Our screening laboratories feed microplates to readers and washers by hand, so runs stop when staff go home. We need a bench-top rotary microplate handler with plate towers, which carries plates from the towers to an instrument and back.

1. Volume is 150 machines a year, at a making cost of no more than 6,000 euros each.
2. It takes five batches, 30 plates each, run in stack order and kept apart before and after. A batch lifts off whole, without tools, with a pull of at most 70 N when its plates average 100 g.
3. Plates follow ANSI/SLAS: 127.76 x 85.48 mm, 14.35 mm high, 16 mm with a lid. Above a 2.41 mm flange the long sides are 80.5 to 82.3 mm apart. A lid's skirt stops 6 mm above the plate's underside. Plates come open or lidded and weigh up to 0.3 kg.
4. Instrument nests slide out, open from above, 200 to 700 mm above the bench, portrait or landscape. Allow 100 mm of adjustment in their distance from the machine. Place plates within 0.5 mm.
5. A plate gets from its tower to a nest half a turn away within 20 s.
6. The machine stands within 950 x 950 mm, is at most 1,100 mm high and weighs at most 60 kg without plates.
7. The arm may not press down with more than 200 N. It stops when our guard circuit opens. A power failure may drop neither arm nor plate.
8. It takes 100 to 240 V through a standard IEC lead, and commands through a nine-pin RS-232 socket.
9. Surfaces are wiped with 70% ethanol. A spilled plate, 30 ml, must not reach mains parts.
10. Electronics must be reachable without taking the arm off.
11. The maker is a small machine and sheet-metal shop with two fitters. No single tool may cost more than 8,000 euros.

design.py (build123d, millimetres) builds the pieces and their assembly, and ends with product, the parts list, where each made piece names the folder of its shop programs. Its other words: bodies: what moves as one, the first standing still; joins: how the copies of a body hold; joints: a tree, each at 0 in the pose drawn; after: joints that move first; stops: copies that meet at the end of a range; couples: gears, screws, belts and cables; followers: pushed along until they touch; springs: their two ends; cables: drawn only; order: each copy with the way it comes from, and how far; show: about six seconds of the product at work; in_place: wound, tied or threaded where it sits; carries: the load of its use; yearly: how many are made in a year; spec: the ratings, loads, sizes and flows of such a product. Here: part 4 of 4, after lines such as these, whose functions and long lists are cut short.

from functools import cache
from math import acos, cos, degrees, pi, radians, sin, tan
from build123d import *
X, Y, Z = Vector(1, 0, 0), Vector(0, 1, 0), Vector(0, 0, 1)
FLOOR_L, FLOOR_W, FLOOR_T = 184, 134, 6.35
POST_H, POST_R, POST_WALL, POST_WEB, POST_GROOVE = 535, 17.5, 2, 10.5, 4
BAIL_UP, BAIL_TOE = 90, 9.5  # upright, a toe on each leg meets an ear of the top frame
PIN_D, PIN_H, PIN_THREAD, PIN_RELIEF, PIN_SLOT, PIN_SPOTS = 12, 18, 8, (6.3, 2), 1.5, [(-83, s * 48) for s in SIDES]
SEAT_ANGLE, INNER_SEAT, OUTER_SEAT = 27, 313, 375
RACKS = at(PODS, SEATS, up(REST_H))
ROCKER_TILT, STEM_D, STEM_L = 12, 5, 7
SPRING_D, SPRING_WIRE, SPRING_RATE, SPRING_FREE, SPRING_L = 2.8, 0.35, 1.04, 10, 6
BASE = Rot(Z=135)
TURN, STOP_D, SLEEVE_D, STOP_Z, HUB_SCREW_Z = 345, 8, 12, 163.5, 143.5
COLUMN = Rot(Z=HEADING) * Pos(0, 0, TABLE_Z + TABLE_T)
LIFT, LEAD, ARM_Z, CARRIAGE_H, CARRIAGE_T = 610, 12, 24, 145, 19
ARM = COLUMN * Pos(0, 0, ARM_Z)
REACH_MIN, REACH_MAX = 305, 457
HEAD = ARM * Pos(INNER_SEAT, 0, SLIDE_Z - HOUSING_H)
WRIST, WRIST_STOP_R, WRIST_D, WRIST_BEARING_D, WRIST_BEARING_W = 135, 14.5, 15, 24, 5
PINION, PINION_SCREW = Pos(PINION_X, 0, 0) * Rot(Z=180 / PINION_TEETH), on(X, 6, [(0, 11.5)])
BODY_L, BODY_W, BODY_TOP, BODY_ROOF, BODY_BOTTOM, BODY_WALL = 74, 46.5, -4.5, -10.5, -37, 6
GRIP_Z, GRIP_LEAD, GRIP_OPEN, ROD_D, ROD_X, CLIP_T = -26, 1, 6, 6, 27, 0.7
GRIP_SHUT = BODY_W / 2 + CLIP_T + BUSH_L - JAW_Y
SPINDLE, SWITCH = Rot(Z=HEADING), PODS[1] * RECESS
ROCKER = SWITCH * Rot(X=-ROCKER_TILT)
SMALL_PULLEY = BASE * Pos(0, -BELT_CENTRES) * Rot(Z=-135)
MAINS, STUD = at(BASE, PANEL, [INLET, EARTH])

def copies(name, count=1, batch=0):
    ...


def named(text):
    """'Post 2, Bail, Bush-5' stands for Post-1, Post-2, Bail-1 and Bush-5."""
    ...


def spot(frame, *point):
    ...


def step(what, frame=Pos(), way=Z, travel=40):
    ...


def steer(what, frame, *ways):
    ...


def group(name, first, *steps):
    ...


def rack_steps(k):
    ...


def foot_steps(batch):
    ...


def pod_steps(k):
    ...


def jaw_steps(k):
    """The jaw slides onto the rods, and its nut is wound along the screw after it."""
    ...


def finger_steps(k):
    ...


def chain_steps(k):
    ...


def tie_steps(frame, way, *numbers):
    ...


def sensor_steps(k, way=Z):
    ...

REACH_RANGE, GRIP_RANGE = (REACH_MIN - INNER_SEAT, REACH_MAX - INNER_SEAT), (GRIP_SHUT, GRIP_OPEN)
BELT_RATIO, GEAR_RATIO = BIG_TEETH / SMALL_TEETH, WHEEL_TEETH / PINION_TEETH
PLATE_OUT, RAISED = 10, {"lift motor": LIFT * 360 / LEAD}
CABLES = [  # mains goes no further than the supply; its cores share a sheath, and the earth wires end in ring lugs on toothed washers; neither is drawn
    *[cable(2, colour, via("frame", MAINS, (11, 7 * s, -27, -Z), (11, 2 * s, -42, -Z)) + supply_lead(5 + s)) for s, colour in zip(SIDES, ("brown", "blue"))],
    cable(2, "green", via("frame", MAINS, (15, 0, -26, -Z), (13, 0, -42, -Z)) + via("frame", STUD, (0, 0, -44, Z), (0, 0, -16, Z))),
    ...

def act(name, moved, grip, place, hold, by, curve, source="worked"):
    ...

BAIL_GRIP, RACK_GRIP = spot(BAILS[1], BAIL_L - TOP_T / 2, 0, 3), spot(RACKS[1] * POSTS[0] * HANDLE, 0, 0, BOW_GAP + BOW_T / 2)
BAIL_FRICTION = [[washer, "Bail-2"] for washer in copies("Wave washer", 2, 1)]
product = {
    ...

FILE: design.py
    "springs": [{"copy": "Switch spring-1", "from": ["rocker", spot(ROCKER, 0, 0, SPRING_L / 2)], "to": ["plunger", spot(ROCKER, 0, 0, -SPRING_L / 2)]}],
    "cables": CABLES,
    "carries": [{"on": copies("Rack floor", 6), "newtons": 6 * 35}],
    "order": [  # carriage and reach drive are wound on by turning their lead screws, and the spindle is pressed in with the lower inner ring supported
        {"put": ["Base-1"]}, step("Pod dowel 4, Cable bushing 3"), *tie_steps(BASE, Z, 1, 2), step("Power supply"), step("Supply screw 2", way=-Z),
        step("Main bearing outer-1, Main bearing inner-1", travel=70), step("Outer spacer, Inner spacer", travel=60), step("Main bearing outer-2, Main bearing inner-2"),
        group("turn drive", "Drive plate", step("Stop pin"), step("Stop sleeve"), step("Turn motor, Turn motor shaft", way=-Z), step("Turn motor washer 4"), step("Turn motor screw 4"),
              step("Small pulley"), step("Small pulley screw-1", SMALL_PULLEY, X), step("Small pulley screw-2", SMALL_PULLEY, Y), *sensor_steps(0), step("Cover standoff 3")),
        step("@turn drive", travel=90), step("Drive plate screw 4"),
        group("spindle", "Spindle", step("Striker pin", SPINDLE, X), step("Large pulley", way=-Z, travel=110), step("Large pulley screw", SPINDLE, X), step("Home vane"), step("Vane screw 2")),
        step("@spindle", travel=130), step("Spindle nut ring", way=-Z), step("Spindle nut", way=-Z), step("Spindle liner-1"), step("Spindle liner-2", way=-Z),
        {"put": ["Belt-1"], "in_place": "threaded"}, *foot_steps(2),
        group("rear panel", "Rear panel", step("Mains inlet, Mains rocker", MAINS), step("Inlet screw 2, Earth stud", MAINS), step("Inlet nut 2, Earth nut-1", MAINS, -Z),
              step("Earth nut-2", MAINS, -Z), step("Inlet boot", MAINS, -Z)),
        step("@rear panel"), steer("Panel screw 3", BASE, 16 * Z, -50 * X, 60 * Z), step("Board standoff 4"),
        steer("Controller board", BASE, Z, -10 * X, -200 * Y), step("Board screw 4"),
        group("base cover", "Base cover", step("Seam strip 2, Hole trim-1", BASE, X)), step("@base cover", travel=150), step("Base cover screw 3"),
        *pod_steps(0), *pod_steps(1),
        group("spine", "Spine", step("Turntable", way=-Z), step("Spine screw 4", way=-Z)), step("@spine"), step("Turntable screw 4, Earth screw"),
        step("Cable bushing-4, Cable bushing-5", COLUMN, X), *tie_steps(COLUMN, Z, 3), *tie_steps(COLUMN, X, 4), *chain_steps(0),
        step("Lift rail, Lift block 2", COLUMN, X), step("Lift rail screw 10", COLUMN, X), *sensor_steps(1),
        group("lift drive", "Lift motor, Lift lead screw", step("Motor mount-1", travel=730), step("Motor screw 4, Bumper-1")),
        step("@lift drive", COLUMN, X), step("Lift mount screw 2", COLUMN, -X, 20),
        group("carriage", "Carriage", step("Lead nut-1", way=-Z, travel=100), step("Lead nut screw 2", way=-Z), step("Bumper-4, Beam dowel 2", ARM, X), *tie_steps(ARM, X, 5)),
        step("@carriage", travel=800), step("Carriage screw 8", ARM, X),
        group("top plate", "Top plate", step("Bush-5, Cap standoff 2"), step("Bumper-3", way=-Z)), step("@top plate"), step("Top plate screw 4"),
        *rack_steps(0), step("Microplate", travel=600),
        group("wrist drive", "Wrist motor, Wrist motor shaft", step("Wrist pinion", way=-Z), step("Pinion screw", HEAD * PINION, X)),
        group("wrist wheel", "Wrist wheel", step("Wrist stop pin"), step("Wrist liner-2", way=-Z)),
        group("head", "Wrist housing", step("Wrist bearing outer-1, Wrist bearing inner-1"), step("Wrist bearing outer-2, Wrist bearing inner-2"), step("Retaining washer 2"), step("Retaining screw 2"),
              step("@wrist drive"), step("Wrist motor screw 4", way=-Z), step("@wrist wheel", way=-Z), step("Wrist nut ring"), step("Wrist nut"), step("Wrist liner-1"), *sensor_steps(3, -Z),
              step("Gear cover", way=-Z), step("Gear cover screw 2", way=-Z), step("Gripper body", way=-Z), step("Gripper screw 2", way=-Z), *sensor_steps(4), *sensor_steps(5), *tie_steps(HEAD, -Y, 9),
              step("Grip motor, Grip lead screw", HEAD, -Y, 80), step("Grip motor screw 4", HEAD, Y), step("Guide rod 2", HEAD, Y, 80),
              step("Rod clip-1, Rod clip-2, Rod clip-5, Rod clip-6", way=-Z), *jaw_steps(0), *jaw_steps(1), step("Rod clip-3, Rod clip-4, Rod clip-7, Rod clip-8", way=-Z),
              step("Drip tray", way=-Z), step("Tray screw 2", way=-Z), *finger_steps(0), *finger_steps(1)),
        group("nut block", "Nut block", step("Lead nut-2", ARM, X), step(copies("Lead nut screw", 2, 1), ARM, X), *chain_steps(3)),
        group("reach drive", "Reach motor, Reach lead screw", step("Motor mount-2", ARM, -X, 200), step(copies("Motor screw", 4, 1) + ["Bumper-2"], ARM, -X)),
        group("arm", "Arm beam", step("Reach rail, Reach block", ARM, Y), step("Reach rail screw 4", ARM, Y), *sensor_steps(2), *chain_steps(2), *tie_steps(ARM, Y, 6),
              step("Reach slide", ARM, Y), step("Slide screw 4", ARM, Y), *tie_steps(ARM, Y, 7), *tie_steps(ARM, Z, 8),
              step("@nut block", ARM, Y), step("Nut block screw 2", ARM, Y), step("@reach drive", ARM, X, 260), step("Reach mount screw 2", ARM, -Y),
              step("@head", ARM, X), step("Housing screw 2", way=-Z), step("Head standoff 2"), step("Head board"), step("Head board screw 2"), step("Wrist hood", travel=80), step("Hood screw 2", way=-Z),
              step("Arm cover", ARM, Y, 70), step("Arm cover screw 2"), step(copies("Arm cover screw", 2, 1), way=-Z)),
        steer("@arm", ARM, 7 * X, 100 * Z, -6 * X, (LIFT - 100) * Z, 100 * X), step("Beam screw 3", ARM, -X, 110),
        step("Chain bracket", ARM, Y), step("Bracket screw 2", ARM, Y), *chain_steps(1),
        step("Column cover", travel=820), step("Back cover", COLUMN, -X), step("Back cover screw 6", COLUMN, -X), step("Cap"), step("Cap screw 2"),
        group("service cover", "Service cover", step("Hole trim-2", BASE, -X)), step("@service cover", BASE, X, 200), step("Service cover screw 4", MAINS),
        *[s for k in range(1, 6) for s in rack_steps(k)],
    ],
    "show": [
        {"light": True, "seconds": 0.2},
        {"move": RAISED, "seconds": 2.5},
        {"move": {"wrist motor": -90 * GEAR_RATIO, "turn motor": 60 * BELT_RATIO, "reach motor": REACH_RANGE[1] * 360 / LEAD}, "seconds": 1},
        {"move": {"wrist motor": 0, "turn motor": SEAT_ANGLE * BELT_RATIO, "reach motor": (OUTER_SEAT - INNER_SEAT) * 360 / LEAD}, "seconds": 0.8},
        {"move": {"lift motor": 0}, "seconds": 2.5},
        {"move": {"grip motor": GRIP_OPEN * 360 / GRIP_LEAD}, "seconds": 0.6},
    ],

    "spec": {
        "volts": 230, "watts": 100, "range_c": [15, 40], "wetted": ["Microplate-1"], "meets": ["water", "ethanol"],
        "mates": [["Rack floor-2", "SBS nest"], ["Microplate-1", "SBS plate"], ["Microplate-1", "wells 96"]],
        "work": [
            {"drive": "lift motor", "by": "motor", "out": "lift", "travel": LIFT, "newtons": 3, "rated": 260},
            {"drive": "turn motor", "by": "motor", "out": "turn", "travel": TURN, "newtons": 2000, "rated": 1100},
            {"drive": "reach motor", "by": "motor", "out": "reach", "travel": REACH_MAX - REACH_MIN, "newtons": 10, "rated": 120},
            {"drive": "wrist motor", "by": "motor", "out": "wrist", "travel": 2 * WRIST, "newtons": 40, "rated": 60},
            {"drive": "grip motor", "by": "motor", "out": "jaw 1", "travel": GRIP_OPEN - GRIP_SHUT, "newtons": 2 * 18, "rated": 36},
        ],
        "loads": [{"on": "Gripper body-1", "newtons": 3, "way": [0, 0, -1], "at": spot(HEAD, 0, 0, BODY_ROOF)}],
        "acts": [
            act("raise the bail", "bail 2", "Bail-2", BAIL_GRIP, "Rack floor-2", BAIL_FRICTION, [[0, 1.8], [3, 1.6], [BAIL_UP, 1.4]]),
            act("lift", "rack 2", "Handle-3", RACK_GRIP, "Deck-1", [], [[0, 27], [PIN_H, 27]]),
            {"act": "plate in nest", "mate": "SBS plate", "hold": "Rack floor-2", "at": spot(RACKS[1], 0, 0, FLOOR_T), "by": ["its weight and rubbing on the guides"], "curve": [[0, 1], [POST_H, 1]], "source": "worked"},
            act("seat the rack on its pins", "rack 2", "Handle-3", RACK_GRIP, "Deck-1", [], [[PIN_H, -27], [0, -27]]),
            act("fold the bail", "bail 2", "Bail-2", BAIL_GRIP, "Rack floor-2", BAIL_FRICTION, [[BAIL_UP, 1.6], [BAIL_UP - 3, 1.4], [0, 1.2]]),
            act("key press", "power", "Switch rocker-1", spot(ROCKER, 0, -5, 5.3), "Main skirt-1", ["Switch spring-1", named("Switch plunger, Switch blade")],
                [[0, 5.3], [3, 4.7], [6, 2.9], [ROCKER_TILT, 0.5], [14, -0.1], [21, -2.4], [2 * ROCKER_TILT, -2.7]]),
        ],
    },
}
